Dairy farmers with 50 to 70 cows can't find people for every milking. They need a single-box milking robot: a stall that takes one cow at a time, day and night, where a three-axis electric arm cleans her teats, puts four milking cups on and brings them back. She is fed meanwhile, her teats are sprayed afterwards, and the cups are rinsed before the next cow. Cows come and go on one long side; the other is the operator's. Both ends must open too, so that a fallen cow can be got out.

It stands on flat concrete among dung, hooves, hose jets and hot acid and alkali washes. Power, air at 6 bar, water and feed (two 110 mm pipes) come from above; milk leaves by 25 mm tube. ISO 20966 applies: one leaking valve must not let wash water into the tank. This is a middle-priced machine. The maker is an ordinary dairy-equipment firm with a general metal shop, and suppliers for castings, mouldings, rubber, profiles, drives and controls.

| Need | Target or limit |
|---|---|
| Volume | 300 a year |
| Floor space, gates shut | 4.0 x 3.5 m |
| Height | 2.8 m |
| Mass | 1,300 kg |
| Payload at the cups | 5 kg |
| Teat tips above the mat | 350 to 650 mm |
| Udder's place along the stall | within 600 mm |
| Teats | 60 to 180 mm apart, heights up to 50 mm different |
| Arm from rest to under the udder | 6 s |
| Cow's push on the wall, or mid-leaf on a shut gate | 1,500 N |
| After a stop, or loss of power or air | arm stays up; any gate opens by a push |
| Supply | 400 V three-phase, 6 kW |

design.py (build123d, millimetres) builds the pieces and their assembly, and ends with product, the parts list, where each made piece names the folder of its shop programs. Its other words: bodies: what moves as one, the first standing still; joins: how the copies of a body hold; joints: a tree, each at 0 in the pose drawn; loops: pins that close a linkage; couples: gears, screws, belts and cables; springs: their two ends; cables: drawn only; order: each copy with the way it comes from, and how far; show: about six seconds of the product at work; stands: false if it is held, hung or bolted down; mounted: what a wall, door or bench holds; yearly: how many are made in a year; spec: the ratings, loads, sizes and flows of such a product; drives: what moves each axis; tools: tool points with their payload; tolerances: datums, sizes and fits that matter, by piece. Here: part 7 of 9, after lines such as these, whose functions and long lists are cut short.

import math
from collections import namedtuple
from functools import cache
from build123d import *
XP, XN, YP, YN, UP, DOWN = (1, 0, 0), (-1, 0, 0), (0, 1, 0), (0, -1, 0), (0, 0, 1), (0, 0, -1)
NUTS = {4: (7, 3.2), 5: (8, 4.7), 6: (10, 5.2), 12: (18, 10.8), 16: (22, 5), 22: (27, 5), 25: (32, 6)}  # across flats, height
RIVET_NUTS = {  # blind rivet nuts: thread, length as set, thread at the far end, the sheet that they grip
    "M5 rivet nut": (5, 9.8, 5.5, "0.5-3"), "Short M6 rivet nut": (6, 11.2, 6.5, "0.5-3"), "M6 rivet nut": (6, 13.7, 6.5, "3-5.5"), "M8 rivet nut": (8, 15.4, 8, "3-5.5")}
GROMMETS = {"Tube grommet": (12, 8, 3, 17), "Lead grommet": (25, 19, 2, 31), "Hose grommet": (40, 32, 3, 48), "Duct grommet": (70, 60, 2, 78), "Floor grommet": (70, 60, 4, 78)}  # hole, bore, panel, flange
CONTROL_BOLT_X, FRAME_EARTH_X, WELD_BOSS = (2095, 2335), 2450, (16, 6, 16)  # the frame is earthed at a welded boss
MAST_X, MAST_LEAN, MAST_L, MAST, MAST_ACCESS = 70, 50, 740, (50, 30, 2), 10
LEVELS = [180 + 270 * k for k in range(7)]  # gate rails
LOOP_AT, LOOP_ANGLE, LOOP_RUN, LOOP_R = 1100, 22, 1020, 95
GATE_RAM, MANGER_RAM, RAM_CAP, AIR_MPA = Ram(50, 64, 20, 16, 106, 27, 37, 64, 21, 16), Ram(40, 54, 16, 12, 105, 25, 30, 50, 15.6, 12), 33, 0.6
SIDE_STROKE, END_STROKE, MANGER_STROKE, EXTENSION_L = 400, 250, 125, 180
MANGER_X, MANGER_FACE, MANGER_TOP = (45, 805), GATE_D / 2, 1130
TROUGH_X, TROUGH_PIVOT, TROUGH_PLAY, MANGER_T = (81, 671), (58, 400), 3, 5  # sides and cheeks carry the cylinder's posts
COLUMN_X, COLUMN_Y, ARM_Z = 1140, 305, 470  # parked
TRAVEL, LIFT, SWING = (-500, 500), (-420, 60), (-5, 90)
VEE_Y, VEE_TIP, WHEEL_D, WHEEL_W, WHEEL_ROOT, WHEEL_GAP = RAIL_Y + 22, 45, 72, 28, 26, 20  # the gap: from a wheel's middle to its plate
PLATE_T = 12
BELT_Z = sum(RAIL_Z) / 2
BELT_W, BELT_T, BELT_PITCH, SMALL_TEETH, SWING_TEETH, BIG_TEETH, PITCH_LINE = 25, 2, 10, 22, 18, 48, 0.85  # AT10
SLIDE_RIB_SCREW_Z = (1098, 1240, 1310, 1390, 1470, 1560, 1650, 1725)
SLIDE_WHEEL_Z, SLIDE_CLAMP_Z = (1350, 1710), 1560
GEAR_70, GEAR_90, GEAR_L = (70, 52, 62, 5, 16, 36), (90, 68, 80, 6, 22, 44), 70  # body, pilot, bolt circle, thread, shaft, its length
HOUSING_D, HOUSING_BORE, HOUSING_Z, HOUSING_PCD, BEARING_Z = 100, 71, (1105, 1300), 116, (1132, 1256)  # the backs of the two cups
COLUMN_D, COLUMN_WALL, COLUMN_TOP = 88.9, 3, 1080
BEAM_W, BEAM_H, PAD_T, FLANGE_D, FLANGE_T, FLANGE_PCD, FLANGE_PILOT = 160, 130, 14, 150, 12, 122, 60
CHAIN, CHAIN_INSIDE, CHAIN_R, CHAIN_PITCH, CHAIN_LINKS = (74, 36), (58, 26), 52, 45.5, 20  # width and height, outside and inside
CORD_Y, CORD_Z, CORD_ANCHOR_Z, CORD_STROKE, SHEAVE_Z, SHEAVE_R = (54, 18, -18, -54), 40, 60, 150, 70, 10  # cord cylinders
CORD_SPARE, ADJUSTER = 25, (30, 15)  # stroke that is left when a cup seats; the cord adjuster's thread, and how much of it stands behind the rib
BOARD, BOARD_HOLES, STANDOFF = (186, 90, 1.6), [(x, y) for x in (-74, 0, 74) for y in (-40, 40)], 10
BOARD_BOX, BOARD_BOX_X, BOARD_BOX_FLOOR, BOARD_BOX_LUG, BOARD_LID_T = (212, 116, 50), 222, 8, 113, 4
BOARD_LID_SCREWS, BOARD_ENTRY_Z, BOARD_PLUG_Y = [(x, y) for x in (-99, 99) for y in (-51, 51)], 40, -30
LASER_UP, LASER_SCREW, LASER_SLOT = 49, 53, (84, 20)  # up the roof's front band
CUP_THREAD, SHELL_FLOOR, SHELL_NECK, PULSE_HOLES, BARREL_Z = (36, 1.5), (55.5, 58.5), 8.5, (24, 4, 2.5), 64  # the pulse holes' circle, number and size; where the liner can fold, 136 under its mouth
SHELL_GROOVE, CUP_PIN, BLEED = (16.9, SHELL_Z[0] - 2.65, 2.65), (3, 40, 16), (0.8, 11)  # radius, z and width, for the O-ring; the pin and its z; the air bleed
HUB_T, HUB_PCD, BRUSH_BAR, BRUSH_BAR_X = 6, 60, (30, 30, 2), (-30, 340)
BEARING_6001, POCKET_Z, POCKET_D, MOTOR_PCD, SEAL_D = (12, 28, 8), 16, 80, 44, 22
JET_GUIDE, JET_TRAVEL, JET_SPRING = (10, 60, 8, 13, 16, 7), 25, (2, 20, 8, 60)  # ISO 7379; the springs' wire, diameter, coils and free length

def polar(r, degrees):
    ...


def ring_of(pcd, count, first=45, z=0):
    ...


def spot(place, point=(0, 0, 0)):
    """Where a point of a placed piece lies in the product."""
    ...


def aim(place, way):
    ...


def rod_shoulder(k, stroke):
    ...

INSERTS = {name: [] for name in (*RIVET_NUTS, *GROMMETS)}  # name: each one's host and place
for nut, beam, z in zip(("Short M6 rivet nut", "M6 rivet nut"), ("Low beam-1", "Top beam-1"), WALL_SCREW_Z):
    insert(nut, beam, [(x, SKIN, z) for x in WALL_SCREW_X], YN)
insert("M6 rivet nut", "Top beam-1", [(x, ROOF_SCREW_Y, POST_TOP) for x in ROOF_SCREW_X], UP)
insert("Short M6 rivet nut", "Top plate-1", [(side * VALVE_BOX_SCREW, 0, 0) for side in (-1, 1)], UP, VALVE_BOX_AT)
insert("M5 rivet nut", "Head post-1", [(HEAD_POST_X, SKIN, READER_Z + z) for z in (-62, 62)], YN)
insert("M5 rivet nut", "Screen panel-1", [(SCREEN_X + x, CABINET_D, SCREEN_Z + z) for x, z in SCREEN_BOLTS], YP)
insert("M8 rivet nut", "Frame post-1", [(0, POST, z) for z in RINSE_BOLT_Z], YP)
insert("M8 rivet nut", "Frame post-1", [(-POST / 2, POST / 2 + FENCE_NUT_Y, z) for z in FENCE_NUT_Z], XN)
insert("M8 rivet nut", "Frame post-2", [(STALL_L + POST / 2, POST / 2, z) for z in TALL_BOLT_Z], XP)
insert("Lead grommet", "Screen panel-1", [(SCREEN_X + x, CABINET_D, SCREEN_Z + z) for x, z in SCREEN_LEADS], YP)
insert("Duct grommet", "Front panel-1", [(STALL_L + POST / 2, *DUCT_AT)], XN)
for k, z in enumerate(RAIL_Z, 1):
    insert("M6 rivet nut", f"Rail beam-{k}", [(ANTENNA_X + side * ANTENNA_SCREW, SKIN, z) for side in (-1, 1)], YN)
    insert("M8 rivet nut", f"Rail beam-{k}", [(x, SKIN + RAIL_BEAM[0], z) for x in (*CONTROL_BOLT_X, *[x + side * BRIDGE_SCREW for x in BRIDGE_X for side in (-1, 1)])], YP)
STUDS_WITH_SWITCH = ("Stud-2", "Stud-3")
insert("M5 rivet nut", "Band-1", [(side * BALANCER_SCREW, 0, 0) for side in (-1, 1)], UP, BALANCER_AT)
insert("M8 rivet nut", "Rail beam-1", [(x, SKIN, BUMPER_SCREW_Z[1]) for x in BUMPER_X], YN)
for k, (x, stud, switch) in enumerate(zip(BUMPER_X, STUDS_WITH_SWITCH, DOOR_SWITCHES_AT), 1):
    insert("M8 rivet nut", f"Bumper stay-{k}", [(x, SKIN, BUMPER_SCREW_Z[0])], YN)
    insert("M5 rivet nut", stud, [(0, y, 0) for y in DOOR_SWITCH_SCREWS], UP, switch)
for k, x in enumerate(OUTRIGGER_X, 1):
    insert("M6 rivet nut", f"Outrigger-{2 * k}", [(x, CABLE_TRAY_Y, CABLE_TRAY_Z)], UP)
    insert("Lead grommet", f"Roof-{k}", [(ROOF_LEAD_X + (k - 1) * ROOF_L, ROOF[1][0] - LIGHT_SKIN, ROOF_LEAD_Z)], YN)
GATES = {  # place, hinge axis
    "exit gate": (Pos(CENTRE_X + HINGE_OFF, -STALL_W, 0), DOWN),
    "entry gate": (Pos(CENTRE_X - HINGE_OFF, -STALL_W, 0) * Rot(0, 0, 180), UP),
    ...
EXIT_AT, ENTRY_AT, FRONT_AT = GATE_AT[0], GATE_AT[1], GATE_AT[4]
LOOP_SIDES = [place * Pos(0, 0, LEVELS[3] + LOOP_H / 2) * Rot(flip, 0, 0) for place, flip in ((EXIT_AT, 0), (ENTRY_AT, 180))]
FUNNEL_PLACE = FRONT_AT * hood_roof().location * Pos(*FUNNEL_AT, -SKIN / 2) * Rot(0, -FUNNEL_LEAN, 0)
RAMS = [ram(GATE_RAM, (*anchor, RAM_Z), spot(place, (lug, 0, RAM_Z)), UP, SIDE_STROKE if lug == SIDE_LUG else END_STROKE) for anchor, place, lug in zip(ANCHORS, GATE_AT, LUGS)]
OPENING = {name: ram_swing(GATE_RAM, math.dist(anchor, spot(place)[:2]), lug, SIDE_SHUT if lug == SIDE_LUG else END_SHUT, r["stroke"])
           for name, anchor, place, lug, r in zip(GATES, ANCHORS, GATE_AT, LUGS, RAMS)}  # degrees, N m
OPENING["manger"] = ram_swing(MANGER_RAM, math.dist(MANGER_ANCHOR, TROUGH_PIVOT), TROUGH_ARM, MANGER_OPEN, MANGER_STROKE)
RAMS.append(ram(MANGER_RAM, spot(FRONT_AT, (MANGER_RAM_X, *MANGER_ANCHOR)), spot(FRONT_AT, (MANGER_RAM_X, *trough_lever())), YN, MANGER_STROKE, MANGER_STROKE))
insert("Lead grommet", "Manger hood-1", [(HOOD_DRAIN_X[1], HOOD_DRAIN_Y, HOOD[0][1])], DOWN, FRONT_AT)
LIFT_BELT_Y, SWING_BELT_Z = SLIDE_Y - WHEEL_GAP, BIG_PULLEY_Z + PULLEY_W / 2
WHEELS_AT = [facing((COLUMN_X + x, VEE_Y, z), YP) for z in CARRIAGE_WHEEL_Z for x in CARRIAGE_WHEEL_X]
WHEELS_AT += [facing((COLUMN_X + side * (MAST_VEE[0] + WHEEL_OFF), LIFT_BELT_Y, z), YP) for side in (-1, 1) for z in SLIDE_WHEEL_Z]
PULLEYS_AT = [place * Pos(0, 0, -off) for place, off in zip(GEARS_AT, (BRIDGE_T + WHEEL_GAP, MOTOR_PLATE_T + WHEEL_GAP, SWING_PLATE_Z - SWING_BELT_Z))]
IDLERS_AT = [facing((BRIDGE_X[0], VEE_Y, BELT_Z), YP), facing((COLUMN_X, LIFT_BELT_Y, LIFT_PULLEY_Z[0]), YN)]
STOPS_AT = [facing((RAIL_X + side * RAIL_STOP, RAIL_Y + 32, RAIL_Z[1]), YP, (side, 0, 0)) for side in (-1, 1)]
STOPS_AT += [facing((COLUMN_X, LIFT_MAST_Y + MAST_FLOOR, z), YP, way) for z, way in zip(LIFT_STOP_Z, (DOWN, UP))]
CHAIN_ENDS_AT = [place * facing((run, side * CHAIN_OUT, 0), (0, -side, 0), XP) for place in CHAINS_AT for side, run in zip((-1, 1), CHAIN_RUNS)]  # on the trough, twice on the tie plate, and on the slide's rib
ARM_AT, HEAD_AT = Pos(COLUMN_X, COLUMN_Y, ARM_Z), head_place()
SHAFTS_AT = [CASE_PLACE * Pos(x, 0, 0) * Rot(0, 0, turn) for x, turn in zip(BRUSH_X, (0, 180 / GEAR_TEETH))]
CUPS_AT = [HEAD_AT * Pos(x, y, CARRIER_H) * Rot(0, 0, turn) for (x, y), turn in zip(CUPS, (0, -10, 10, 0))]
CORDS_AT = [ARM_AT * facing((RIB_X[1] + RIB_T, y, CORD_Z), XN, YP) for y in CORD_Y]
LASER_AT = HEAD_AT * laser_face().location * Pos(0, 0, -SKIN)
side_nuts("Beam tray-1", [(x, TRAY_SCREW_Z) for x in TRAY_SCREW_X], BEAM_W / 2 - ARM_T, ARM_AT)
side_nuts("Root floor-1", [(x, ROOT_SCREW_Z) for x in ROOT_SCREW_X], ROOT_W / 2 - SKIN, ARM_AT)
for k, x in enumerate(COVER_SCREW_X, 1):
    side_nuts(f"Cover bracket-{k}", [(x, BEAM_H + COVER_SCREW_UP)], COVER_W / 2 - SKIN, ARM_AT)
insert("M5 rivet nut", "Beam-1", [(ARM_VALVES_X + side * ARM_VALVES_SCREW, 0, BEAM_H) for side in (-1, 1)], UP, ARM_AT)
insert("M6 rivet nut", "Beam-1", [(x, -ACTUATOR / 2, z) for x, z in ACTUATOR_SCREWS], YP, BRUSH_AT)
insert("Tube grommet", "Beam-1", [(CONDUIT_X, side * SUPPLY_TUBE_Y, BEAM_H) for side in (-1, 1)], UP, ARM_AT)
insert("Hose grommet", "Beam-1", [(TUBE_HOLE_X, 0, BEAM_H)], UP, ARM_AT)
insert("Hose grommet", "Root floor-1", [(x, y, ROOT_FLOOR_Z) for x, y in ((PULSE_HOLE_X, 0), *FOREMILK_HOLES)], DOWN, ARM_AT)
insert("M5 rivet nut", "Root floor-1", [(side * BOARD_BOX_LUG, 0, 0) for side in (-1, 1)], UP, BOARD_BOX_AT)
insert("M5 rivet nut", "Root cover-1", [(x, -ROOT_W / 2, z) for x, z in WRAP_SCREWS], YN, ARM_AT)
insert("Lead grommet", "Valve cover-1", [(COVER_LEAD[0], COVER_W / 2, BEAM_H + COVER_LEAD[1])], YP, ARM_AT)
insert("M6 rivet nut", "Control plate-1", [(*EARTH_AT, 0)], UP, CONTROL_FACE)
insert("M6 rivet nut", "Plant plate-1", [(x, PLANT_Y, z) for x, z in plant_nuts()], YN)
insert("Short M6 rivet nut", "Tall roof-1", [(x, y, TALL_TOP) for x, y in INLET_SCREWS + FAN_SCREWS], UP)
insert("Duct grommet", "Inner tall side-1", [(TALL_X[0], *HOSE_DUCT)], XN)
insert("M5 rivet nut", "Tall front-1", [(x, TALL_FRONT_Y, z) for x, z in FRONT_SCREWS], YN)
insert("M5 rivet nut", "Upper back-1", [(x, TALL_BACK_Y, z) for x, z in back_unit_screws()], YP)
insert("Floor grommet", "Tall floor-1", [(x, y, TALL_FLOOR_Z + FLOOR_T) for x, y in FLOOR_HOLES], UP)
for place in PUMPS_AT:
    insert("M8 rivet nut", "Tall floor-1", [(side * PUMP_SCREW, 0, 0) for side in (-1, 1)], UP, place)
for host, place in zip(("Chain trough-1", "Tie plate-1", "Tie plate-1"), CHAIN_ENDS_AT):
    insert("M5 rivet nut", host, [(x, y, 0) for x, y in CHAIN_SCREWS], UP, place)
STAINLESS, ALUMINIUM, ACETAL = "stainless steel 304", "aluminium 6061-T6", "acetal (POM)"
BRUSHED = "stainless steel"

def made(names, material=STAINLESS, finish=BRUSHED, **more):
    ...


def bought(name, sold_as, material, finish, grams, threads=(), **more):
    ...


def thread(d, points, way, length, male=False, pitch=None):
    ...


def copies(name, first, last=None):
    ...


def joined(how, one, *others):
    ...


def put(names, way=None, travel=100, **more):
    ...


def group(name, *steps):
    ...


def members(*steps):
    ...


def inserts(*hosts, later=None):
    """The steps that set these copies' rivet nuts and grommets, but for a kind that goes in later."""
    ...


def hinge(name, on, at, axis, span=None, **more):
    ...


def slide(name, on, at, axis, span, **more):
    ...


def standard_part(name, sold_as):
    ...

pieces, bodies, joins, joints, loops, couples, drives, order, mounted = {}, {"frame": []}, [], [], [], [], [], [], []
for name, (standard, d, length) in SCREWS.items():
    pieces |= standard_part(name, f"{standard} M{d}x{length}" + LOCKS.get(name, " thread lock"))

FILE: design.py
for (name, (d, length, threaded, sheet)), grams in zip(RIVET_NUTS.items(), (1.6, 3.3, 4, 6.5)):
    pieces |= bought(name, f"blind rivet nut M{d}, reduced head, sheet {sheet}, A2", "stainless steel A2", BRUSHED, grams, thread(d, [(0, 0, threaded - length)], DOWN, threaded))
    joins += [[host, f"{name}-{k}", "crimp"] for k, (host, _) in enumerate(INSERTS[name], 1)]
for (name, (hole, way, panel, _)), grams in zip(GROMMETS.items(), (1, 3, 6, 11, 14)):
    pieces |= bought(name, f"rubber grommet for a {hole} mm hole, {hole} x {way}, {panel} mm panel", "rubber", "black rubber", grams, flexible=True)

# Frame and portal: TIG welded in one fixture; too long for the bath, so the seams are pickled with paste
pieces |= made("Frame foot, Frame post, Head post, Top beam, Low beam, Rail beam, Outrigger, Band, Lintel, Stud, Sill, Head panel, Rear panel, Front panel, Screen panel, "
               "Rear wall, Front wall, Bumper rail, Roof, Gable, Mast, Dung grate, Portal foot, Hoop, Centre post, Hoop brace, Top rail, Tie, Stub, Top plate, "
               "Centre hinge plate, Hoop hinge plate, Post hinge plate, Nozzle bracket")
pieces |= bought("Cable tray", "perforated cable tray 100 x 30 x 2, stainless, cut to 2756", STAINLESS, BRUSHED, 6600)
pieces |= made("Bumper foot, Bumper stay, Stub gusset")
pieces |= bought("Door switch", "inductive safety door switch 24 V 1 W, 18 mm head, on within 5.6 mm of stainless, two channels, IP69", "PBT-GF30", "yellow plastic", 70)
pieces |= bought("Hose balancer", "spring balancer 2 to 3 kg, 1.6 m of stainless cord, with hose saddle", "PA6", "black plastic", 480)
pieces |= made("Floor mat", "rubber NR", "dark grey rubber")
pieces |= bought("Rail sleeve", "spacer sleeve 16 x 8.4 x 36, A2", "stainless steel A2", BRUSHED, 41)
pieces |= bought("Weld boss", "weld-on threaded boss M6, 16 x 16, A2", "stainless steel A2", BRUSHED, 22, thread(6, [(0, 0, 0)], UP, WELD_BOSS[2]))
pieces |= bought("Spray nozzle", "full cone spray nozzle M8 with a tail for 6 mm bore hose, stainless", "stainless steel 316", BRUSHED, 17, thread(8, [(0, 0, 0)], DOWN, 16, True))
pieces |= bought("Cow camera", "3D time-of-flight camera 6 W, Ethernet, fed by PoE, IP67", "aluminium", "black paint", 650, thread(5, [(0, *polar(r, 90 + MAST_LEAN)) for r in (-15, 15)], XP, 14))
pieces |= bought("Tag antenna", "potted ISO 11785 neck tag antenna 24 V 5 W", "HDPE", "black plastic", 4800)
pieces |= bought("Leg tag reader", "potted leg tag reader 24 V 2 W", "PA6", "#1e8fe0 plastic", 240)
pieces |= bought("Gate valve box", "valve terminal in a sealed box, six 5/2 solenoid valves 24 V 12 W, CANopen, with dump valve", "PC", "dark grey plastic", 2100)
beams = ["Top beam-1", "Low beam-1", *copies("Rail beam", 1, 2)]
joins += joined("weld", "Frame post-1", "Frame foot-1", "Sill-1", "Rear panel-1", "Hoop-1", "Hoop brace-1", *beams, *copies("Outrigger", 1, 2), *copies("Post hinge plate", 1, 2))
joins += joined("weld", "Frame post-2", "Frame foot-3", "Head panel-1", "Front panel-1", "Hoop-2", "Hoop brace-2", *beams, *copies("Outrigger", 3, 4), *copies("Post hinge plate", 3, 4))
joins += joined("weld", "Head post-1", "Frame foot-2", "Sill-1", "Low beam-1", "Head panel-1")
joins += joined("weld", "Band-1", "Outrigger-1", "Outrigger-3", "Rear panel-1", "Front panel-1", *copies("Stud", 1, 4)) + joined("weld", "Lintel-1", "Outrigger-2", "Outrigger-4", *copies("Stud", 1, 4))
joins += joined("weld", "Screen panel-1", "Stud-2", "Stud-3") + joined("weld", "Rear panel-1", "Stud-1") + joined("weld", "Front panel-1", "Stud-4")
joins += joined("weld", "Hoop-1", "Portal foot-1", "Hoop brace-1", *copies("Hoop hinge plate", 1, 2)) + joined("weld", "Hoop-2", "Portal foot-2", "Hoop brace-2")
joins += joined("weld", "Centre post-1", "Portal foot-3", *copies("Centre hinge plate", 1, 2)) + joined("weld", "Top rail-1", "Hoop-1", "Hoop-2", "Centre post-1", "Tie-1", "Tie-2")
joins += joined("weld", "Top beam-1", "Tie-1", "Tie-2", "Stub-1", "Stub-2", "Mast-1") + joined("weld", "Top plate-1", "Tie-1", "Tie-2")
joins += joined("weld", "Bumper rail-1", *copies("Bumper foot", 1, 2)) + [[f"Roof-{k}", f"Gable-{k}", "weld"] for k in (1, 2)]
joins += [join for k in (1, 2) for join in joined("weld", f"Bumper stay-{k}", "Low beam-1", "Rail beam-1") + joined("weld", f"Stub gusset-{k}", f"Stub-{k}", "Top beam-1")]
joins += joined("weld", "Rail beam-1", *copies("Rail sleeve", 1, 7)) + joined("weld", "Rail beam-2", *copies("Rail sleeve", 8, 14)) + joined("weld", "Band-1", "Nozzle bracket-1")
joins += joined("weld", "Low beam-1", "Weld boss-1") + joined("weld", "Rail beam-2", "Chain trough-1")
mounted += [*copies("Frame foot", 1, 3), *copies("Portal foot", 1, 3), "Floor mat-1", "Dung grate-1"]
order += [
    put("Frame foot-1"), put("Frame post-1", UP), put([*beams, "Sill-1"], XP), put(copies("Rail sleeve", 1, 14), YN, 50), put("Weld boss-1", YP, 20), put("Chain trough-1", YP), *inserts(*beams, "Chain trough-1"),
    group("head post", put("Frame foot-2"), put("Head post-1", UP)), put("@head post", XP),
    group("front post", put("Frame foot-3"), put("Frame post-2", UP)), put("@front post", XP),
    put("Head panel-1", YN), put(copies("Outrigger", 1, 4), YP),
    group("door frame", put("Band-1"), put(copies("Stud", 1, 4), UP), put("Lintel-1", UP), put("Nozzle bracket-1", YN)), put("@door frame", YP),
    put(["Rear panel-1", "Front panel-1", "Screen panel-1"], YP, 500),
    group("portal",
          put("Top rail-1"), put(copies("Tie", 1, 2), YP), put(copies("Cylinder post", 1, 2), DOWN, 60), put("Top plate-1", UP),
          group("centre post", put("Centre post-1"), put("Centre hinge plate-2", DOWN, 1900), put("Centre hinge plate-1", DOWN, 200), put("Portal foot-3", DOWN)), put("@centre post", YN),
          group("rear hoop", put("Hoop-1"), put("Hoop hinge plate-2", DOWN, 1900), put("Hoop hinge plate-1", DOWN, 200), put("Portal foot-1", DOWN), put("Hoop brace-1", YP)), put("@rear hoop", XN),
          group("front hoop", put("Hoop-2"), put("Portal foot-2", DOWN), put("Hoop brace-2", YP)), put("@front hoop", XP)),
    put("@portal", YN), put(copies("Post hinge plate", 1, 2), (-1, -0.2, 0), 200), put(copies("Post hinge plate", 3, 4), (1, -0.2, 0), 200), put([*copies("Stub", 1, 2), "Mast-1"], YN, 60),
    put(copies("Stub gusset", 1, 2), UP), put(copies("Bumper stay", 1, 2), YP), *inserts(*copies("Bumper stay", 1, 2), *STUDS_WITH_SWITCH, "Band-1"),
    *inserts("Head post-1", "Top plate-1", "Screen panel-1", "Frame post-1", "Frame post-2", "Outrigger-2", "Outrigger-4"), *inserts("Front panel-1"), put("Spray nozzle-1", DOWN, 30),
]
walls = [put(["Rear wall-1", "Front wall-1"], path=[[0, -200, 0], [0, 0, -700]]), put(copies("Wall screw", 1, 12), YN, 20),
         group("bumper", put("Bumper rail-1"), put(copies("Bumper foot", 1, 2), YP, 20)), put("@bumper", path=[[0, -100, 0], [-1500, 0, 0]]), put(copies("Bumper screw", 1, 4), YN, 30)]
fittings = [
    put("Hose balancer-1", path=[[0, -40, 0], [0, 0, -200]]), put(copies("Balancer screw", 1, 2), YN, 30),
    put(copies("Door switch", 1, 2), path=[[0, -20, 0], [0, 0, 500]]), put(copies("Door switch screw", 1, 4), YN, 30),
    put(["Tag antenna-1", "Leg tag reader-1"], YN), put([*copies("Antenna screw", 1, 4), *copies("Reader screw", 1, 2)], YN, 300),
    put("Cow camera-1", XP), put(copies("Camera screw", 1, 2), XN, 70), put("Gate valve box-1", UP), put(copies("Valve box screw", 1, 2), UP, 20),
    put("Cable tray-1", UP), put(copies("Cable tray screw", 1, 2), UP, 40),
    group("rear roof", put("Roof-1"), put("Gable-1", XN), *inserts("Roof-1")), put("@rear roof", UP, 200),
    group("front roof", put("Roof-2"), put("Gable-2", XP), *inserts("Roof-2")), put("@front roof", UP, 200),
    put(copies("Roof screw", 1, 4), UP, 20),
    put("Floor mat-1", YN, 1300), put("Dung grate-1", UP, 50),
]

# Gates and manger: welded in jigs, hung on shoulder screws in polymer bushes, each worked by one air cylinder
pieces |= made("Side stile, Side stile plug, Stile, Stile plug, Side bow, Rear bow, Front bow, Side rail, Rump rail, Rear rail, Front rail, Guide loop, Loop strut, Loop brace, Cylinder post, "
               "Manger face, Manger hood, Manger side, Manger flange, Manger post, Window rail, Pivot plate, Feed funnel, Trough, Trough cheek, Trough lip, Trough axle")
pieces |= made("Rod extension", threads=thread(16, [(0, 0, 0)], UP, 28, pitch=1.5) + thread(16, [(0, 0, EXTENSION_L + 4)], UP, 20, True, 1.5))
pieces |= bought("Hinge bush", "flanged plain bush 20 x 23 x 11.5, flange 30, plastic", "filled pa6 with solid lubricant", "dark grey plastic", 2.4)
pieces |= bought("Hinge screw", "shoulder screw ISO 7379 20 x 20, M16, A2, thread lock", "stainless steel A2", BRUSHED, 155, thread(16, [(0, 0, 0)], DOWN, 22, True))
pieces |= bought("Eye screw", "shoulder screw ISO 7379 16 x 25, M12, A2, thread lock", "stainless steel A2", BRUSHED, 90, thread(12, [(0, 0, 0)], DOWN, 18, True))
pieces |= bought("Manger eye screw", "shoulder screw ISO 7379 12 x 16, M10, A2, thread lock", "stainless steel A2", BRUSHED, 40, thread(10, [(0, 0, 0)], DOWN, 16, True))
pieces |= bought("Rod eye", "female rod end M16 x 1.5, bore 16, stainless", "stainless steel 304", BRUSHED, 210, thread(16, [(0, 0, -GATE_RAM.eye)], UP, 28, pitch=1.5))
pieces |= bought("Manger rod eye", "female rod end M12 x 1.25, bore 12, stainless", "stainless steel 304", BRUSHED, 107, thread(12, [(0, 0, -MANGER_RAM.eye)], UP, 24, pitch=1.25))
for kind, stroke in (("Side gate", SIDE_STROKE), ("End gate", END_STROKE)):
    sold_as = f"ISO air cylinder 50 x {stroke} with rear eye, cushions and reed switches, 1178 N at 6 bar; air-applied end lock with a tapered pin holds 2000 N fully in, and its spring frees it under load when the air is vented"
    pieces |= bought(f"{kind} cylinder", sold_as, "aluminium", "anodised aluminium", 1400 + 3.1 * stroke)
    pieces |= bought(f"{kind} piston", sold_as, "stainless steel", "chrome", 370 + 2.5 * stroke, thread(16, [(0, 0, rod_shoulder(GATE_RAM, stroke))], UP, 24, True, 1.5))
sold_as = f"ISO air cylinder 40 x {MANGER_STROKE} with rear eye, cushions and reed switches, 754 N at 6 bar"
pieces |= bought("Manger cylinder", sold_as, "aluminium", "anodised aluminium", 950)
pieces |= bought("Manger piston", sold_as, "stainless steel", "chrome", 410, thread(12, [(0, 0, rod_shoulder(MANGER_RAM, MANGER_STROKE))], UP, 20, True, 1.25))

# Shut, lock and air hold 2990 N at the rod: 2400 N in the middle of a side gate, 2000 N at the manger, 1700 N at a rear gate's tip. A gate that meets something short of shut isn't locked
# The locks are fed from the closing ports: a stop, a power cut, loss of air or the valve box's dump knob frees every gate, and cow or hand pushes it open
# One side gate opens at a time, or their guide loops would meet: each one's opening solenoid is fed through the other's shut switch
LEAVES = {  # bow, rails, cylinder, degrees a second
    "exit gate": ("Side bow-1", copies("Side rail", 1, 5), "Side gate cylinder-1", 30),
    "entry gate": ("Side bow-2", copies("Side rail", 6, 7) + ["Rump rail-1"] + copies("Side rail", 8, 9), "Side gate cylinder-2", 30),
    "outer rear gate": ("Rear bow-1", copies("Rear rail", 1, 5), "End gate cylinder-1", 40),
    "inner rear gate": ("Rear bow-2", copies("Rear rail", 6, 10), "End gate cylinder-2", 40),
    "front gate": ("Front bow-1", copies("Front rail", 1, 2), "End gate cylinder-3", 30),
}
BUSH_SEATS = [f"{plate}-{k}" for plate, ends in (("Centre hinge plate", (1, 2, 1, 2)), ("Hoop hinge plate", (1, 2)), ("Post hinge plate", (1, 2, 3, 4)), ("Pivot plate", (1, 2))) for k in ends]
joins += [[f"Hinge bush-{k}", seat, "press"] for k, seat in enumerate(BUSH_SEATS, 1)]
joins += [[f"Cylinder post-{k}", tube, "weld"] for k, tube in enumerate(("Tie-2", "Tie-1", "Top rail-1", "Stub-1", "Stub-2"), 1)]


def cylinder_drive(k, joint, on, cylinder, speed):
    """Cylinder k swings on its post, and its rod's eye closes the loop on the leaf. Gives the steps that fit it."""
    r, piston, pin = RAMS[k - 1], cylinder.replace("cylinder", "piston"), aim(RAMS[k - 1]["body"], XP)
    rod = [piston, *([f"Rod extension-{k - 2}"] if r["stroke"] == END_STROKE else []), f"Rod eye-{k}" if r["kind"] == GATE_RAM else "Manger rod eye-1"]
    bodies[f"{joint} cylinder"], bodies[f"{joint} rod"] = [cylinder], rod
    joints.append(hinge(f"{joint} cylinder", on, spot(r["body"]), pin, (-60, 60)))
    joints.append(slide(f"{joint} rod", f"{joint} cylinder", spot(r["eye"]), aim(r["body"], UP), (-r["out"], r["stroke"] - r["out"])))
    loops.append({"between": [f"{joint} rod", joint], "at": spot(r["eye"]), "axis": pin})
    drives.append({"joint": joint, "by": [cylinder, piston], "rated": OPENING[joint][1], "peak": OPENING[joint][1], "speed": speed})
    return group(f"{joint} cylinder", put([cylinder, piston]), *[put(name, aim(r["body"], UP), 30) for name in rod[1:]])


trough = [put("Trough axle-1"), put("Trough cheek-2", YN, 200), put("Trough-1", YP, 700), put("Trough lip-1", UP), put("Trough cheek-1", YP), put("Stile plug-7", YP, 40),
          put(["Stile plug-8", "Manger post-2"], YN, 40)]
manger = [put("Manger face-1", XP), put("Window rail-1", XP)]
hood = group("manger hood", put("Manger hood-1"), put("Feed funnel-1", aim(FUNNEL_PLACE, UP), 200),
             group("inner manger side", put("Manger side-1"), put("Pivot plate-1", YN, 20), put("Manger flange-1", YP, 40)), put("@inner manger side", YP),
             group("outer manger side", put("Manger side-2"), put(["Pivot plate-2", "Manger post-1"], YP, 20), put("Manger flange-2", YN, 40)), put("@outer manger side", YN), *inserts("Manger hood-1"))
joins += joined("weld", "Manger face-1", "Stile-3", "Front bow-1", "Window rail-1") + joined("weld", "Manger hood-1", "Manger side-1", "Manger side-2", "Feed funnel-1")
joins += joined("weld", "Manger side-1", "Pivot plate-1", "Manger flange-1") + joined("weld", "Manger side-2", "Pivot plate-2", "Manger flange-2", "Manger post-1")
joins += joined("weld", "Trough cheek-2", "Manger post-2") + joined("weld", "Trough lip-1", "Trough-1", "Trough cheek-1", "Trough cheek-2")
joins += joined("weld", "Trough axle-1", "Trough cheek-1", "Trough cheek-2", "Stile plug-7", "Stile plug-8") + joined("weld", "Trough-1", "Trough cheek-1", "Trough cheek-2")

CYLINDER_WAYS = [[[-63, -31, 0], [0, -900, 0]], [[63, -31, 0], [0, -900, 0]], [[0, 160, 0], [-900, 0, 0]], [[0, -160, 0], [-900, 0, 0]], [[0, -170, 0], [900, 0, 0]]]
order += [put(copies("Cylinder post", 3, 5), DOWN, 60)]
hanging = [put(copies("Hinge bush", k, k) + [f"Hinge bush-{j}" for j in range(k + 2, 11, 2)], way, 20) for k, way in ((1, UP), (2, DOWN))]
for k, (name, (bow_copy, rails, cylinder, speed)) in enumerate(LEAVES.items(), 1):
    place, axis = GATES[name]
    kind, j = ("Side stile", k) if k <= 2 else ("Stile", k - 2)
    along, stile, plugs, pins = aim(place, XP), f"{kind}-{j}", copies(f"{kind} plug", 2 * j - 1, 2 * j), copies("Hinge screw", 2 * k - 1, 2 * k)
    steps = [put(stile), put(plugs[0], DOWN, 40), put(plugs[1], UP, 40), put(rails, along), put(bow_copy, along), put(f"Cylinder post-{k + 5}", UP, 60)]
    joins += joined("weld", stile, bow_copy, *rails, *plugs) + joined("weld", bow_copy, f"Cylinder post-{k + 5}", *rails)
    if k <= 2:
        side, loop_copy, braces = LOOP_SIDES[k - 1], f"Guide loop-{k}", copies("Loop brace", 2 * k - 1, 2 * k)
        steps += [group(f"{name} loop", put(loop_copy), put(f"Loop strut-{k}", aim(side, (*polar(1, 90 - LOOP_ANGLE), 0)), 760)), put(f"@{name} loop", YN),
                  put(braces, aim(side, (*polar(1, -146), 0)), 150)]
        joins += joined("weld", loop_copy, f"Loop strut-{k}", *rails[2:4], *braces) + [[brace, rail, "weld"] for brace, rail in zip(braces, rails[2:4] if k == 1 else rails[3:1:-1])]
    if name == "front gate":
        steps += manger
    bodies[name] = members(*steps) + pins + [f"Eye screw-{k + 5}"]
    joints.append(hinge(name, "frame", spot(place, (0, 0, LEVELS[3])), axis, (0, OPENING[name][0])))
    if name == "front gate":
        bodies[name] += members(hood) + ["Hinge bush-11", "Hinge bush-12", "Manger eye screw-1", *copies("Manger bolt", 1, 6)]
        bodies["manger"] = members(*trough) + ["Hinge screw-11", "Hinge screw-12", "Manger eye screw-2"]
        joints.append(hinge("manger", name, spot(FRONT_AT, (sum(MANGER_X) / 2, *TROUGH_PIVOT)), YN, (0, OPENING["manger"][0])))
        steps += [group("manger", *hood["steps"], put("Hinge bush-11", YN, 20), put("Hinge bush-12", YP, 20),
                        group("trough", *trough, cylinder_drive(6, "manger", name, "Manger cylinder-1", 30), put("@manger cylinder", YN, 60), put("Manger eye screw-2", YN, 50)), put("@trough", XN, 400),
                        put("Hinge screw-11", YP, 50), put("Hinge screw-12", YN, 50), put("Manger eye screw-1", path=[[0, 40, 0], [-200, 0, 0]])), put("@manger", XP, 400),
                  put(copies("Manger bolt", 1, 6), XN, 60)]
    hanging += [group(name, *steps), put(f"@{name}", (YN, YN, XN, XN, (1, -0.2, 0))[k - 1], 300), put(pins[0], DOWN, 50), put(pins[1], UP, 50),
                cylinder_drive(k, name, "frame", cylinder, speed), put(f"@{name} cylinder", path=CYLINDER_WAYS[k - 1]),
                put(f"Eye screw-{k}", DOWN, 50), put(f"Eye screw-{k + 5}", UP, 50)]

# Arm drives: geared servos and steel-cord toothed belts; carriage and slide run on polymer wheels
pieces |= made("Travel rail, Lift mast, Belt keeper", "aluminium 6063-T6", "anodised aluminium")
pieces |= made("Carriage plate, Slide plate, Slide rib, Belt clamp, Stop block, Swing deck, Steady plate", ALUMINIUM, "anodised aluminium")
pieces |= made("Idler bridge, Tension lug, Motor bridge, Lift motor plate, Swing motor plate, Bearing housing, Column, Column flange, Stop lug, Tie plate, Belt guard, Idler guard")
pieces |= made("Spindle", threads=thread(50, [(0, 0, BEARING_Z[1] + 18 - COLUMN_TOP)], UP, 15, True, 1.5))
wheel, idler = "vee guide wheel 72 x 28, polymer tyre, sealed double-row ball bearing, on eccentric stud M12", "idler pulley AT10, 22 teeth, sealed ball bearings, on stud M12"
pieces |= bought("Guide wheel", wheel, "PA6", "black plastic", 170) | bought("Wheel stud", wheel, "stainless steel", BRUSHED, 150, thread(12, [(0, 0, WHEEL_GAP + PLATE_T - 2)], UP, 16, True))
pieces |= bought("Idler pulley", idler, "aluminium", "aluminium", 280) | bought("Idler stud", idler, "stainless steel", BRUSHED, 130, thread(12, [(0, 0, WHEEL_GAP)], UP, 20, True))
pieces |= standard_part("Stud nut", "ISO4032 M12 thread lock") | standard_part("Rail dowel", "ISO2338 10x24")
for name, gear, watts, ratio, more, grams in (("Travel", GEAR_70, "400 W, 19 N m", 16, "", (1700, 150, 1300)), ("Swing", GEAR_70, "400 W, 38 N m", 32, "", (1700, 150, 1300)),
                                              ("Lift", GEAR_90, "750 W, 44 N m", 20, ", spring-applied brake that holds 64 N m at the output", (5400, 300, 3400))):
    sold_as = f"geared servo motor 230 V {watts} at {round(3000 / ratio)} rpm behind its planetary gearbox, ratio {ratio}, heavy output bearings for {2800 if gear == GEAR_70 else 4200} N radial, multi-turn absolute encoder{more}"
    pieces |= bought(f"{name} gearbox", sold_as, "steel", "steel", grams[0], thread(gear[3], ring_of(gear[2], 4), UP, 12))
    pieces |= bought(f"{name} gear shaft", sold_as, "steel", "steel", grams[1]) | bought(f"{name} servo motor", sold_as, "aluminium", "black paint", grams[2])
for name, gear, teeth, grams in (("Travel pulley", GEAR_70, SMALL_TEETH, 290), ("Lift pulley", GEAR_90, SMALL_TEETH, 275), ("Swing drive pulley", GEAR_70, SWING_TEETH, 190)):
    pieces |= bought(name, f"timing pulley AT10, {teeth} teeth, 25 mm belt, bore {gear[4]}, keyway", "aluminium", "aluminium", grams, thread(5, [(-gear[4] / 2, 0, 0)], XN, 12))
pieces |= bought("Swing pulley", "timing pulley AT10, 48 teeth, 25 mm belt, bore 40, keyway", "aluminium", "aluminium", 930)
for name, length in (("Travel", 3620), ("Lift", 2200), ("Swing", 660)):
    pieces |= bought(f"{name} belt", f"timing belt AT10, 25 wide, polyurethane with steel cords, endless, {length} long", "TPU", "white plastic", round(0.15 * length), flexible=True)
pieces |= bought("Energy chain", f"energy chain R{CHAIN_R}, {CHAIN_INSIDE[0]} x {CHAIN_INSIDE[1]} inside, {CHAIN_LINKS} links of {CHAIN_PITCH}, with shelves, and two end links with strain relief combs",
                 "PA6-GF30", "black plastic", 790)  # its end links are screwed to two bodies, and it rolls between them on its links' pins
pieces |= bought("End buffer", "rubber buffer 20 x 15, stud M6", "rubber", "black rubber", 12, thread(6, [(0, 0, 0)], DOWN, 12, True))

pieces |= bought("Swing buffer", "rubber buffer sleeve 36 x 20 x 20, 80 Shore A", "rubber", "black rubber", 17) | {"Stop pin": pieces["Hinge screw"]}
pieces |= bought("Short spacer", "spacer sleeve 16 x 8.4 x 10, A2", "stainless steel A2", BRUSHED, 11) | bought("Long spacer", "spacer sleeve 16 x 8.4 x 54, A2", "stainless steel A2", BRUSHED, 62)
pieces |= bought("Swing bearing cup", "cup of taper roller bearing 32010, 50 x 80 x 20", "bearing steel 100Cr6", "ground steel", 130)
pieces |= bought("Swing bearing cone", "cone of taper roller bearing 32010, 50 x 80 x 20", "bearing steel 100Cr6", "ground steel", 240)
pieces |= bought("Bearing nut", "self-locking shaft nut KM10, M50 x 1.5", "steel", "steel", 140, thread(50, [(0, 0, 0)], UP, 11, pitch=1.5))
pieces |= bought("Column clamp", "bolt band clamp 89 x 28, stainless", STAINLESS, BRUSHED, 240)
joins += joined("clamp", "Column-1", "Column clamp-1")
pieces |= bought("V-ring", "V-ring face seal V-80A, NBR", "rubber NBR", "black rubber", 10)
pieces |= bought("Grease nipple", "grease nipple DIN 71412 A M6, A2", "stainless steel A2", BRUSHED, 3, thread(6, [(0, 0, 0)], DOWN, 6, True))
pieces |= bought("Lip seal", "shaft seal 45 x 80 x 10, NBR", "rubber NBR", "black rubber", 45) | bought("Pulley key", "parallel key DIN6885 A 12 x 8 x 25", "stainless steel", "steel", 17)
pieces |= bought("Spindle washer", "shaft end washer 50 x 10.5 x 4, A2", "stainless steel A2", BRUSHED, 59)
pieces |= bought("Junction box", "sealed junction box with four M12 power and data sockets, 12 A, and strain relief, IP67", "PC", "light grey plastic", 450)
joins += joined("weld", "Column-1", "Spindle-1", "Column flange-1") + joined("weld", "Spindle-1", "Stop lug-1") + joined("press", "Bearing housing-1", "Lip seal-1", *copies("Swing bearing cup", 1, 2))
joins += joined("weld", "Idler bridge-1", *copies("Tension lug", 1, 2)) + joined("press", "Spindle-1", "Swing bearing cone-1", "V-ring-1")
joins += [[f"Travel rail-{(k + 1) // 2}", f"Rail dowel-{k}", "press"] for k in range(1, 5)]


def geared_servo(axis, mount, fixings, pulley, set_screw, out):
    """Motor, mounting plate and pulley, put together on the bench; out points from the pulley to the motor."""
    back = [-v for v in out]
    bodies[f"{axis.lower()} pulley"] = [f"{axis} gear shaft-1", pulley, set_screw]
    return group(f"{axis.lower()} drive", put([f"{axis} gearbox-1", f"{axis} gear shaft-1", f"{axis} servo motor-1"]), put(mount, back), put(fixings, back, 50), put(pulley, back, 50),
                 put(set_screw, aim(PULLEYS_AT[int(set_screw[-1]) - 1], XN), 30))


def wheels(first, last):
    return [*[put([f"Guide wheel-{k}", f"Wheel stud-{k}"], YN, 60) for k in range(first, last + 1)], put(copies("Stud nut", first, last), YP, 30)]


def stop(k):
    return [group(f"stop {k}", put(f"Stop block-{k}"), put(f"End buffer-{k}", aim(STOPS_AT[k - 1], XN), 20)), put(f"@stop {k}", YP, 400), put(copies("Stop screw", 2 * k - 1, 2 * k), YP, 200)]


column = group("column", put("Column-1"), put("Column flange-1", DOWN, 20), put("Spindle-1", UP, 30), put("Column clamp-1", UP, 360), put("Stop lug-1", UP, 270), put("V-ring-1", UP, 270), put("Swing bearing cone-1", UP, 270))
swing_unit = group(
    "swing unit", put("Bearing housing-1"), put("Swing bearing cup-1", DOWN, 50), put("Swing bearing cup-2", UP, 60), put("Swing deck-1", DOWN, 220),
    put(copies("Housing screw", 1, 4), UP, 40), put("Steady plate-1", DOWN, 50), column, put("@column", DOWN, 270), put("Swing bearing cone-2", UP, 100),
    put("Bearing nut-1", UP, 80), put("Lip seal-1", UP, 60), put("Grease nipple-1", YP, 40), put("Pulley key-1", XP, 80), put("Swing pulley-1", UP, 50), put("Spindle washer-1", UP, 10), put("Spindle screw-1", UP, 40),
    *[step for k in (1, 2) for step in (group(f"swing stop {k}", put(f"Stop pin-{k}"), put(f"Swing buffer-{k}", UP, 50)), put(f"@swing stop {k}", DOWN, 50))], put(copies("Long spacer", 1, 4), UP, 80),
    geared_servo("Swing", "Swing motor plate-1", copies("Gearbox screw", 5, 8), "Swing drive pulley-1", "Pulley set screw-3", UP), put("@swing drive", UP), put(copies("Swing motor screw", 1, 4), UP, 280),
    put("Swing belt-1", in_place="threaded"), put(copies("Tension screw", 3, 4), XP, 30))
lift_slide = group("lift slide", put("Slide plate-1"), *wheels(9, 12), put(copies("Slide rib", 1, 2), YN), put(copies("Rib screw", 1, 2 * len(SLIDE_RIB_SCREW_Z)), YP, 40),
                   put("Junction box-1", YP), put(copies("Junction screw", 1, 2), YP, 130),
                   swing_unit, put("@swing unit", YP, 200), put(copies("Shelf screw", 1, 8), YN, 70), put("Belt guard-1", YP, 200), put(copies("Cover screw", 11, 13), YP, 20))
# The lift's belt gets its clamp and idler on the bench; the drive's pulley is hooked into the slack loop before its plate is bolted
lift_belt = group("lift belt", put(["Idler pulley-2", "Idler stud-2"]), put("Lift belt-1", in_place="threaded"), put("Belt clamp-2", YP, 50), put("Belt keeper-2", YN, 50), put(copies("Keeper screw", 4, 6), YN, 20))
lift_drive = geared_servo("Lift", "Lift motor plate-1", copies("Lift gearbox screw", 1, 4), "Lift pulley-1", "Pulley set screw-2", YP)
carriage = group(
    "carriage", put("Carriage plate-1"), *wheels(1, 8), put("Belt clamp-1", YN, 50), put(copies("Clamp screw", 1, 2), YP, 40), put("Lift mast-1", YP), put(copies("Mast screw", 1, 4), YN, 70),
    *stop(3), *stop(4), lift_belt, put("@lift belt", YP), put("Idler guard-1", DOWN, 130), put(copies("Cover screw", 9, 10), DOWN, 20),
    lift_slide, put("@lift slide", UP, 1400), put(copies("Clamp screw", 3, 4), YP, 40), put(copies("Short spacer", 1, 4), YP, 30),
    lift_drive, put("@lift drive", YP), put(copies("Lift motor screw", 1, 4), YP, 180), put(copies("Tension screw", 1, 2), UP, 30))
tie_plate = group("tie plate", put("Tie plate-1"), *inserts("Tie plate-1"))
order += [
    *[step for k in (1, 2) for step in (group(f"rail {k}", put(f"Travel rail-{k}"), put(copies("Rail dowel", 2 * k - 1, 2 * k), YN, 30)), put(f"@rail {k}", YP, 50))],
    put(copies("Rail bolt", 1, 14), YN, 70), carriage, put("@carriage", path=[[1000, 0, 0], [0, 25, 0], [0, 0, 1700]]), *stop(1), *stop(2),
    group("travel idler", put("Idler bridge-1"), put(copies("Tension lug", 1, 2), YP, 30), put(["Idler pulley-1", "Idler stud-1"], YN, 60), put("Stud nut-13", YP, 30)), put("@travel idler", path=[[0, 100, 0], [0, 0, 1100]]),
    geared_servo("Travel", "Motor bridge-1", copies("Gearbox screw", 1, 4), "Travel pulley-1", "Pulley set screw-1", YP), put("@travel drive", path=[[0, 100, 0], [0, 0, 1100]]),
    put(copies("Bridge screw", 1, 8), path=[[0, 300, 0], [0, 0, 1100]]), put("Travel belt-1", in_place="threaded"), put("Belt keeper-1", YN, 100), put(copies("Keeper screw", 1, 3), YN, 100),
    put(copies("Tension bolt", 1, 2), path=[[-35, 0, 0], [0, 100, 0], [0, 0, 1100]]),
    tie_plate, put("@tie plate", path=[[300, 0, 0], [0, 100, 0], [0, 0, 700]]), put(copies("Keeper screw", 7, 8), YN, 20), *[put(chain, in_place="threaded") for chain in copies("Energy chain", 1, 2)],
    *[put(copies("Keeper screw", 2 * k - 1, 2 * k), path=[aim(place, (0, 0, 50)), *([[0, -300, 0]] if k < 7 else [[0, 70, 0], [0, 0, 900]])]) for k, place in enumerate(CHAIN_ENDS_AT, 5)], *walls,
]
bodies["swing"] = members(column) + ["Swing bearing cone-2", "Bearing nut-1", "Pulley key-1", "Swing pulley-1", "Spindle washer-1", "Spindle screw-1"]
bodies |= {f"wheel {k}": [f"Guide wheel-{k}"] for k in range(1, 13)} | {"travel idler": ["Idler pulley-1"], "lift idler": ["Idler pulley-2"]}
for name, unit, k in (("lift", lift_slide, 2), ("travel", carriage, 1)):
    clamp = [f"Belt clamp-{k}", f"Belt keeper-{k}", *copies("Keeper screw", 3 * k - 2, 3 * k), *copies("Clamp screw", 2 * k - 1, 2 * k)]
    bodies[name] = [copy for copy in dict.fromkeys(members(unit) + clamp) if not any(copy in others for others in bodies.values())]
bodies["travel"] += [*members(tie_plate), "Energy chain-2", *copies("Keeper screw", 7, 8), *copies("Keeper screw", 11, 14)]
bodies["lift"] += copies("Keeper screw", 15, 16)
joints += [slide("travel", "frame", (COLUMN_X, VEE_Y, BELT_Z), XP, TRAVEL, after={"swing": 80}),  # the arm leaves the rinse head before it goes back or up
           slide("lift", "travel", (COLUMN_X, LIFT_BELT_Y, SLIDE_CLAMP_Z), UP, LIFT, after={"travel": 300}),
           hinge("swing", "lift", (COLUMN_X, COLUMN_Y, sum(BEARING_Z) / 2), UP, SWING)]
joints += [hinge(f"{axis} pulley", on, spot(place), aim(place, UP)) for axis, on, place in zip(("travel", "lift", "swing"), ("frame", "travel", "lift"), PULLEYS_AT)]
joints += [hinge(f"{axis} idler", on, spot(place), YP) for axis, on, place in zip(("travel", "lift"), ("frame", "travel"), IDLERS_AT)]
for k, place in enumerate(WHEELS_AT, 1):
    axis, rail = ("travel", f"Travel rail-{(k + 3) // 4}") if k <= 8 else ("lift", "Lift mast-1")
    joints.append(hinge(f"wheel {k}", axis, spot(place), YP))
    couples.append({"follows": f"wheel {k}", "drive": axis, "between": [f"Guide wheel-{k}", rail], "friction": True})
couples += [{"follows": "travel pulley", "drive": "travel", "ratio": 360 / (SMALL_TEETH * BELT_PITCH), "between": ["Travel pulley-1", "Belt clamp-1"], "belt": "Travel belt-1"},
            {"follows": "travel idler", "drive": "travel pulley", "between": ["Idler pulley-1", "Travel pulley-1"], "belt": "Travel belt-1"},
            {"follows": "lift pulley", "drive": "lift", "ratio": -360 / (SMALL_TEETH * BELT_PITCH), "between": ["Lift pulley-1", "Belt clamp-2"], "belt": "Lift belt-1"},
            {"follows": "lift idler", "drive": "lift pulley", "between": ["Idler pulley-2", "Lift pulley-1"], "belt": "Lift belt-1"},
            {"follows": "swing pulley", "drive": "swing", "between": ["Swing drive pulley-1", "Swing pulley-1"], "belt": "Swing belt-1"}]
drives += [{"joint": "travel", "by": ["Travel gearbox-1", "Travel gear shaft-1"], "rated": 540, "peak": 1000, "speed": 400},
           {"joint": "lift", "by": ["Lift gearbox-1", "Lift gear shaft-1"], "rated": 1250, "peak": 1800, "speed": 250, "brake": True},  # eleven teeth in mesh bear 2000 N; the brake slips first, at 1830 N
           {"joint": "swing", "by": ["Swing gearbox-1", "Swing gear shaft-1"], "rated": 95, "peak": 100, "speed": 60}]

# Arm: a folded beam with a cranked head; air cylinders in the beam pull the cups onto their seats by cords
pieces |= made("Beam, Beam tray, Beam rib, Flange pad, Valve cover, Cover bracket, Root plate, Root floor, Root cover, Outer head side, Inner head side, Head floor, Head roof, Knee top, "
               "Brush hub, Brush bar, Brush bracket, Brush gusset, Brush shaft, Rinse plate, Rinse arm, Rinse end plate, Rinse brace, Rinse strut, Jet hanger, Jet stay, Jet plate, Jet spring")
pieces |= bought("Jet guide", "shoulder screw ISO 7379 10 x 60, M8, A2, thread lock", "stainless steel A2", BRUSHED, 52, thread(8, [(0, 0, 0)], DOWN, JET_GUIDE[3], True))
pieces |= bought("Jet stop", "spacer sleeve 14 x 10.2 x 27, A2", "stainless steel A2", BRUSHED, 15)
pieces |= made("Milk nipple, Pulse nipple", "stainless steel 316") | made("Arm board", "FR4", "green plastic")
pieces |= made("Cup base", "stainless steel 316", threads=thread(CUP_THREAD[0], [(0, 0, 62)], DOWN, 8, pitch=CUP_THREAD[1]))
pieces |= made("Cup shell", "PPSU", "#e9e6d8 plastic", threads=thread(CUP_THREAD[0], [(0, 0, SHELL_FLOOR[0])], UP, SHELL_GROOVE[1] - SHELL_FLOOR[0], True, CUP_THREAD[1]))
pieces |= made("Cup foot, Cord eye, Gear case, Gear lid, Brush gear", ACETAL, "white plastic") | made("Cup carrier, Hose guard", ACETAL, "#1b1b30 plastic")
pieces |= made("Jetter", "PPSU", "black plastic", threads=thread(12, [(0, 0, 3)], UP, 18, True)) | standard_part("Jetter nut", "ISO4032 M12 nylon patch")
pieces |= bought("Liner", "milking liner, mouth 22, food-grade silicone, with a bead and a pull-through tail that is trimmed after fitting", "silicone", "black rubber", 75)
pieces |= bought("Arm valve block", "valve terminal, six solenoid valves 24 V 1 W each", "aluminium", "dark grey plastic", 620)
pieces |= bought("Milk valve", "milk shut-off solenoid valve 24 V 4 W with 9 ml foremilk separator, its check valve and a socket for 6 mm tube, bore 11, IP67", "PPSU", "light grey plastic", 260, thread(22, [(0, 0, 0)], DOWN, 10, True, 1.5))
pieces |= bought("Milk elbow", "push-on swivel elbow 14 with O-ring and hose tail, bore 11", "PPSU", "light grey plastic", 12)
pieces |= bought("Wrap clamp", "pipe clamp 62 with foot, stainless", STAINLESS, BRUSHED, 190)
pieces |= bought("Board box", "enclosure 212 x 116 x 50 with brass inserts and ten membrane entries, IP67", "PC", "light grey plastic", 290, thread(4, [(x, y, BOARD_BOX[2]) for x, y in BOARD_LID_SCREWS], DOWN, 14) + thread(3, [(x, y, BOARD_BOX_FLOOR) for x, y in BOARD_HOLES], DOWN, 7))
pieces |= bought("Board box lid", "gasketed lid for the enclosure 212 x 116", "PC", "light grey plastic", 115)
pieces |= bought("Carrier pillar", "round spacer pillar 12 x 160, M8 female at both ends, A2", "stainless steel A2", BRUSHED, 125, thread(8, [(0, 0, 0)], UP, 22) + thread(8, [(0, 0, BEAM_W)], DOWN, 22))
pieces |= bought("Teat nozzle", "30 degree full cone spray nozzle on a swivel head, 1.2 l/min at 3 bar, with drip stop, M8 foot and push-in banjo for 6 mm tube", "stainless steel 316", BRUSHED, 28,
                 thread(8, [(0, 0, 0)], DOWN, 10, True))
pieces |= bought("Conduit gland", "conduit gland for 28 mm conduit, M25 x 1.5", "PA6", "black plastic", 22, thread(25, [(0, 0, 0)], DOWN, 11, True, 1.5))
pieces |= bought("Gland nut", "lock nut M25 x 1.5, nylon", "PA6", "light grey plastic", 3, thread(25, [(0, 0, 0)], UP, NUTS[25][1], pitch=1.5))
pieces |= bought("Panel nut", "lock nut M22 x 1.5, A2", "stainless steel A2", BRUSHED, 10, thread(22, [(0, 0, 0)], UP, 5, pitch=1.5))
pieces |= bought("Cylinder nut", "cylinder nose nut M22 x 1.5, A2, thread lock", "stainless steel A2", BRUSHED, 10, thread(22, [(0, 0, 0)], UP, 5, pitch=1.5))
pieces |= bought("Standoff", "hexagon standoff M3 x 10, male and female, A2", "stainless steel A2", BRUSHED, 2, thread(3, [(0, 0, 0)], DOWN, 6, True) + thread(3, [(0, 0, STANDOFF)], DOWN, 7))
cylinder, pulley = f"round air cylinder 25 x {CORD_STROKE}, magnetic piston and reed switch, 295 N at 6 bar", "cord pulley 24 in a fork, female M10 x 1.25, thread lock"
pieces |= bought("Cord cylinder", cylinder, "stainless steel 304", BRUSHED, 242, thread(22, [(0, 0, 0)], UP, 22, True, 1.5))
pieces |= bought("Cord piston", cylinder, "stainless steel", "chrome", 167, thread(10, [(0, 0, 28)], UP, 22, True, 1.25))
pieces |= bought("Cord adjuster", "hollow cable adjuster M6 x 30 with knurled head and lock nut, A2", "stainless steel A2", BRUSHED, 8, thread(6, [(0, 0, 0)], DOWN, ADJUSTER[0] - ADJUSTER[1], True))
pieces |= bought("Sheave fork", pulley, "stainless steel", BRUSHED, 55, thread(10, [(0, 0, 35)], UP, 18, pitch=1.25)) | bought("Sheave", pulley, "acetal (POM)", "white plastic", 4)
laser = "laser teat scanner, class 2, 100 to 400 mm, 24 V 6 W, Ethernet, IP69"
pieces |= bought("Teat laser", laser, "aluminium", "black paint", 480, thread(4, [(side * LASER_SCREW, 0, 0) for side in (-1, 1)], DOWN, 10)) | bought("Laser window", laser, "glass", "#40080c plastic", 8)
actuator = "pneumatic rotary actuator, rack and pinion, 10 N m at 6 bar, table bearing for 30 N m of tilt, with shock absorbers for 1.6 J and two end switches"
motor = "sealed planetary gear motor 60 mm, 24 V 40 W, 230 rpm, 1.6 N m at 2.2 A, 4 N m at 5.5 A, suppressed"
pieces |= bought("Rotary actuator", actuator, "aluminium", "anodised aluminium", 2900) | bought("Actuator flange", actuator, "stainless steel", BRUSHED, 330, thread(5, ring_of(HUB_PCD, 4), DOWN, 7.9))
pieces |= bought("Brush motor", motor, "steel", "black paint", 950, thread(4, ring_of(MOTOR_PCD, 4), DOWN, 11)) | bought("Brush motor cap", motor, "PA6", "white plastic", 40)
pieces |= bought("Brush motor shaft", motor, "stainless steel", "steel", 30) | bought("Brush", "teat brush 68 x 110, nylon tufts in a polymer core, D bore 12", "PA6", "#eee4cc plastic", 130)
bearing = "ball bearing 6001-2RS, 12 x 28 x 8, stainless"
pieces |= bought("Brush bearing inner ring", bearing, "stainless steel 440", "ground steel", 9) | bought("Brush bearing outer ring", bearing, "stainless steel 440", "ground steel", 13)
pieces |= bought("Brush seal", "shaft seal 12 x 22 x 5, NBR", "rubber NBR", "black rubber", 3)
pieces |= standard_part("Gear pin", "ISO2338 4x28") | standard_part("Case dowel", "ISO2338 4x16") | standard_part("Cup pin", "ISO2338 3x40")
pieces |= {name: {"bought": f"ORING {size}", "material": "rubber NBR", "finish": "black rubber"} for name, size in (("Shell O-ring", "33x2"), ("Motor O-ring", "52x2"))}
pieces |= bought("Circlip", "external circlip DIN 471 22 x 1.2, stainless", "stainless spring steel 301", BRUSHED, 1.5, flexible=True)
pieces |= bought("Lid O-ring", "O-ring 130 x 2, NBR, laid in an oval groove", "rubber NBR", "black rubber", 1.6)
joins += joined("weld", "Beam-1", "Flange pad-1", "Root plate-1", *copies("Beam rib", 1, 3), *copies("Cover bracket", 1, 2)) + joined("weld", "Root plate-1", "Root floor-1")
joins += [[side, sheet, "weld"] for side in ("Outer head side-1", "Inner head side-1") for sheet in ("Head floor-1", "Head roof-1", "Knee top-1", "Beam-1")] + joined("weld", "Knee top-1", "Beam-1", "Head roof-1")
joins += [[f"Cord eye-{k}", f"Circlip-{k}", "snap"] for k in range(1, 5)] + joined("press", "Gear case-1", *copies("Case dowel", 1, 2))
joins += joined("weld", "Brush bar-1", "Brush hub-1", "Brush bracket-1") + joined("weld", "Brush bracket-1", "Brush gusset-1")
joins += joined("press", "Gear lid-1", *copies("Brush seal", 1, 2))
joins += joined("weld", "Rinse arm-1", "Rinse plate-1", "Rinse end plate-1", "Rinse brace-1", "Rinse strut-1") + joined("weld", "Rinse brace-1", "Rinse strut-1", "Portal foot-4")
joins += joined("weld", "Jet hanger-1", "Jet stay-1")
mounted += ["Portal foot-4"]


def brush_bearing(k):
    return [f"Brush bearing inner ring-{k}", f"Brush bearing outer ring-{k}"]


def from_both_sides(name, first, count, across=YP, travel=30):
    return [put(copies(name, first, first + count - 1), [-v for v in across], travel), put(copies(name, first + count, first + 2 * count - 1), across, travel)]


FORWARD, ACROSS = aim(HEAD_AT, XP), aim(HEAD_AT, YP)
cups, cord_drives, shafts = [], [], []
for k, place in enumerate(CUPS_AT, 1):
    cup = group(f"cup {k}", put(f"Cup base-{k}"), put([f"Milk nipple-{k}", f"Pulse nipple-{k}"], aim(place, XN), 20), put(f"Cup foot-{k}", DOWN, 20), put(f"Cup pin-{k}", aim(place, YP), 50),
                group(f"shell {k}", put(f"Cup shell-{k}"), put(f"Shell O-ring-{k}", DOWN, 20), put(f"Liner-{k}", UP, 160)), put(f"@shell {k}", UP, 40))
    cups += [cup, put(f"@cup {k}", UP, 300)]
    cord_drives += [put([f"Cord cylinder-{k}", f"Cord piston-{k}"], path=[[85, 0, 0], [0, 0, -100]]), put(f"Cylinder nut-{k}", path=[[-75, 0, 0], [0, 0, -100]]),
                    put([f"Sheave fork-{k}", f"Sheave-{k}"], path=[[-30, 0, 0], [0, 0, -100]])]
    joins += joined("weld", f"Cup base-{k}", f"Milk nipple-{k}", f"Pulse nipple-{k}") + joined("press", f"Cup base-{k}", f"Cup pin-{k}") + joined("press", f"Liner-{k}", f"Cup base-{k}", f"Cup shell-{k}")
    joins += joined("press", f"Milk valve-{k}", f"Milk elbow-{k}")
    bodies[f"cup {k}"], bodies[f"cord {k}"] = members(cup), [f"Cord piston-{k}", f"Sheave fork-{k}", f"Sheave-{k}"]  # the sheave turns on its pin as sold
    # The cup seats before the piston bottoms, so the cord (braided UHMWPE) keeps its 123 N through 50 mm of stretch; the reed switch is set to the seated place
    # The arm's three axes bring one seated cup at a time under its own teat, and the lift raises it until the vacuum takes the teat; that cup's cylinder then lets go, and the arm moves on
    # The cord goes round the sheave, so it pays out twice the stroke. The cup then hangs on its teat, free in every direction, until the cord pulls it home
    joints += [slide(f"cord {k}", "swing", spot(CORDS_AT[k - 1]), XN, (0, CORD_STROKE - CORD_SPARE), after={"lift": -300}),
               slide(f"cup {k}", "swing", spot(place), UP, (0, 2 * (CORD_STROKE - CORD_SPARE)), lifts_off=True, comes_out=True, after={"lift": -300})]
    couples.append({"follows": f"cup {k}", "drive": f"cord {k}", "ratio": 2, "cable": True})
    drives.append({"joint": f"cord {k}", "by": [f"Cord cylinder-{k}", f"Cord piston-{k}"], "rated": 247, "peak": 247, "speed": 200})

for k, place in enumerate(SHAFTS_AT, 1):
    # Both bearings are pressed on at the bench, by a sleeve on the inner ring, with the shaft's other end on the anvil
    shafts += [group(f"brush shaft {k}", put(f"Brush shaft-{k}"), put(f"Brush gear-{k}", XN, 40), put(f"Gear pin-{k}", aim(place, XP), 50),
                     put(brush_bearing(2 * k), XP, 140), put(brush_bearing(2 * k - 1), XN, 20)), put(f"@brush shaft {k}", XP, 60)]
    joins += joined("press", f"Brush shaft-{k}", f"Gear pin-{k}", *copies("Brush bearing inner ring", 2 * k - 1, 2 * k))
    bodies[f"brush {k}"] = [f"Brush shaft-{k}", f"Brush gear-{k}", f"Gear pin-{k}"] + copies("Brush bearing inner ring", 2 * k - 1, 2 * k) + [f"Brush-{k}", f"Brush screw-{k}"] + ["Brush motor shaft-1"] * (k == 1)
brush_head = group(
    "brush head", put("Gear case-1"), put([*copies("Case dowel", 1, 2), "Lid O-ring-1"], XP, 20), put("Motor O-ring-1", XN, 20),
    put(["Brush motor-1", "Brush motor cap-1", "Brush motor shaft-1"], XN, 30),
    put(copies("Brush motor screw", 1, 4), XP, 50), *shafts,
    group("gear lid", put("Gear lid-1"), put(copies("Brush seal", 1, 2), XP, 20)), put("@gear lid", XP, 140),
    put(copies("Lid screw", 1, 4), XP, 40), put(copies("Brush", 1, 2), XP, 120), put(copies("Brush screw", 1, 2), XP, 30))
brush_arm = group("brush arm", put("Brush hub-1"), put("Brush bar-1", UP), put("Brush bracket-1", YP), put("Brush gusset-1", YP, 200), brush_head, put("@brush head", UP), put(copies("Case screw", 1, 2), DOWN, 30))
head = group("head", put("Head floor-1"), put("Outer head side-1", ACROSS), put("Knee top-1", [-v for v in ACROSS], 200), put("Head roof-1", UP), put("Inner head side-1", [-v for v in ACROSS]))
arm = group(
    "arm", put("Beam-1"), put(copies("Beam rib", 1, 3), DOWN, 140), put(["Flange pad-1", *copies("Cover bracket", 1, 2)], UP), put("Root plate-1", XP), put("Root floor-1", XP), head, put("@head", XN),
    *inserts("Beam-1", "Root floor-1", *copies("Cover bracket", 1, 2)), put(copies("Cord eye", 1, 4), path=[[-35, 0, 0], [400 * v for v in FORWARD]]), put(copies("Circlip", 1, 4), path=[[20, 0, 0], [0, 0, -100]]),
    put(copies("Cord adjuster", 1, 4), path=[[30, 0, 0], [0, 0, -100]]), *cord_drives,
    put(["Arm valve block-1", "Conduit gland-1"], UP), put(copies("Valve screw", 1, 2), UP, 20), put("Gland nut-1", DOWN, 140),
    put(copies("Milk valve", 1, 4), UP), put(copies("Panel nut", 1, 4), DOWN, 50), put(copies("Milk elbow", 1, 4), DOWN, 30),
    put("Board box-1", UP, 200), put(copies("Board box screw", 1, 2), UP, 30), put(copies("Standoff", 1, 6), UP, 60), put("Arm board-1", UP, 200), put(copies("Board screw", 1, 6), UP, 40),
    put("Board box lid-1", UP, 200), put(copies("Board lid screw", 1, 4), UP, 20),
    put(["Teat laser-1", "Laser window-1"], path=[aim(LASER_AT, (0, 0, -6)), [0, 0, -130], [300 * v for v in FORWARD]]), put(copies("Laser screw", 1, 2), aim(LASER_AT, UP), 20),
    group("cup carrier", put("Cup carrier-1"), put(copies("Carrier pillar", 1, 2), ACROSS, 170), put("Teat nozzle-1", UP, 30)), put("@cup carrier", FORWARD, 150), *from_both_sides("Carrier screw", 1, 2, ACROSS),
    put(copies("Hose guard", 1, 2), FORWARD, 200), *from_both_sides("Guard screw", 1, 2, ACROSS),
    group("beam tray", put("Beam tray-1"), *inserts("Beam tray-1")), put("@beam tray", DOWN), *from_both_sides("Tray screw", 1, 3),
    group("valve cover", put("Valve cover-1"), *inserts("Valve cover-1")), put("@valve cover", UP), *from_both_sides("Cover screw", 1, 2),
    put(["Rotary actuator-1", "Actuator flange-1"], YP), put(copies("Actuator screw", 1, 4), YP, 90), brush_arm, put("@brush arm", UP), put(copies("Hub screw", 1, 4), UP, 50), *cups)
root_cover = [group("root cover", put("Root cover-1"), *inserts("Root cover-1"), put("Wrap clamp-1", YN), put(copies("Wrap screw", 1, 2), YN, 20)), put("@root cover", XP, 400), *from_both_sides("Cover screw", 5, 2)]
jet_plate = [put("Jet plate-1"), put(copies("Jetter", 1, 4), DOWN, 50), put(copies("Jetter nut", 1, 4), UP, 50), put(copies("Jet stop", 1, 2), UP)]
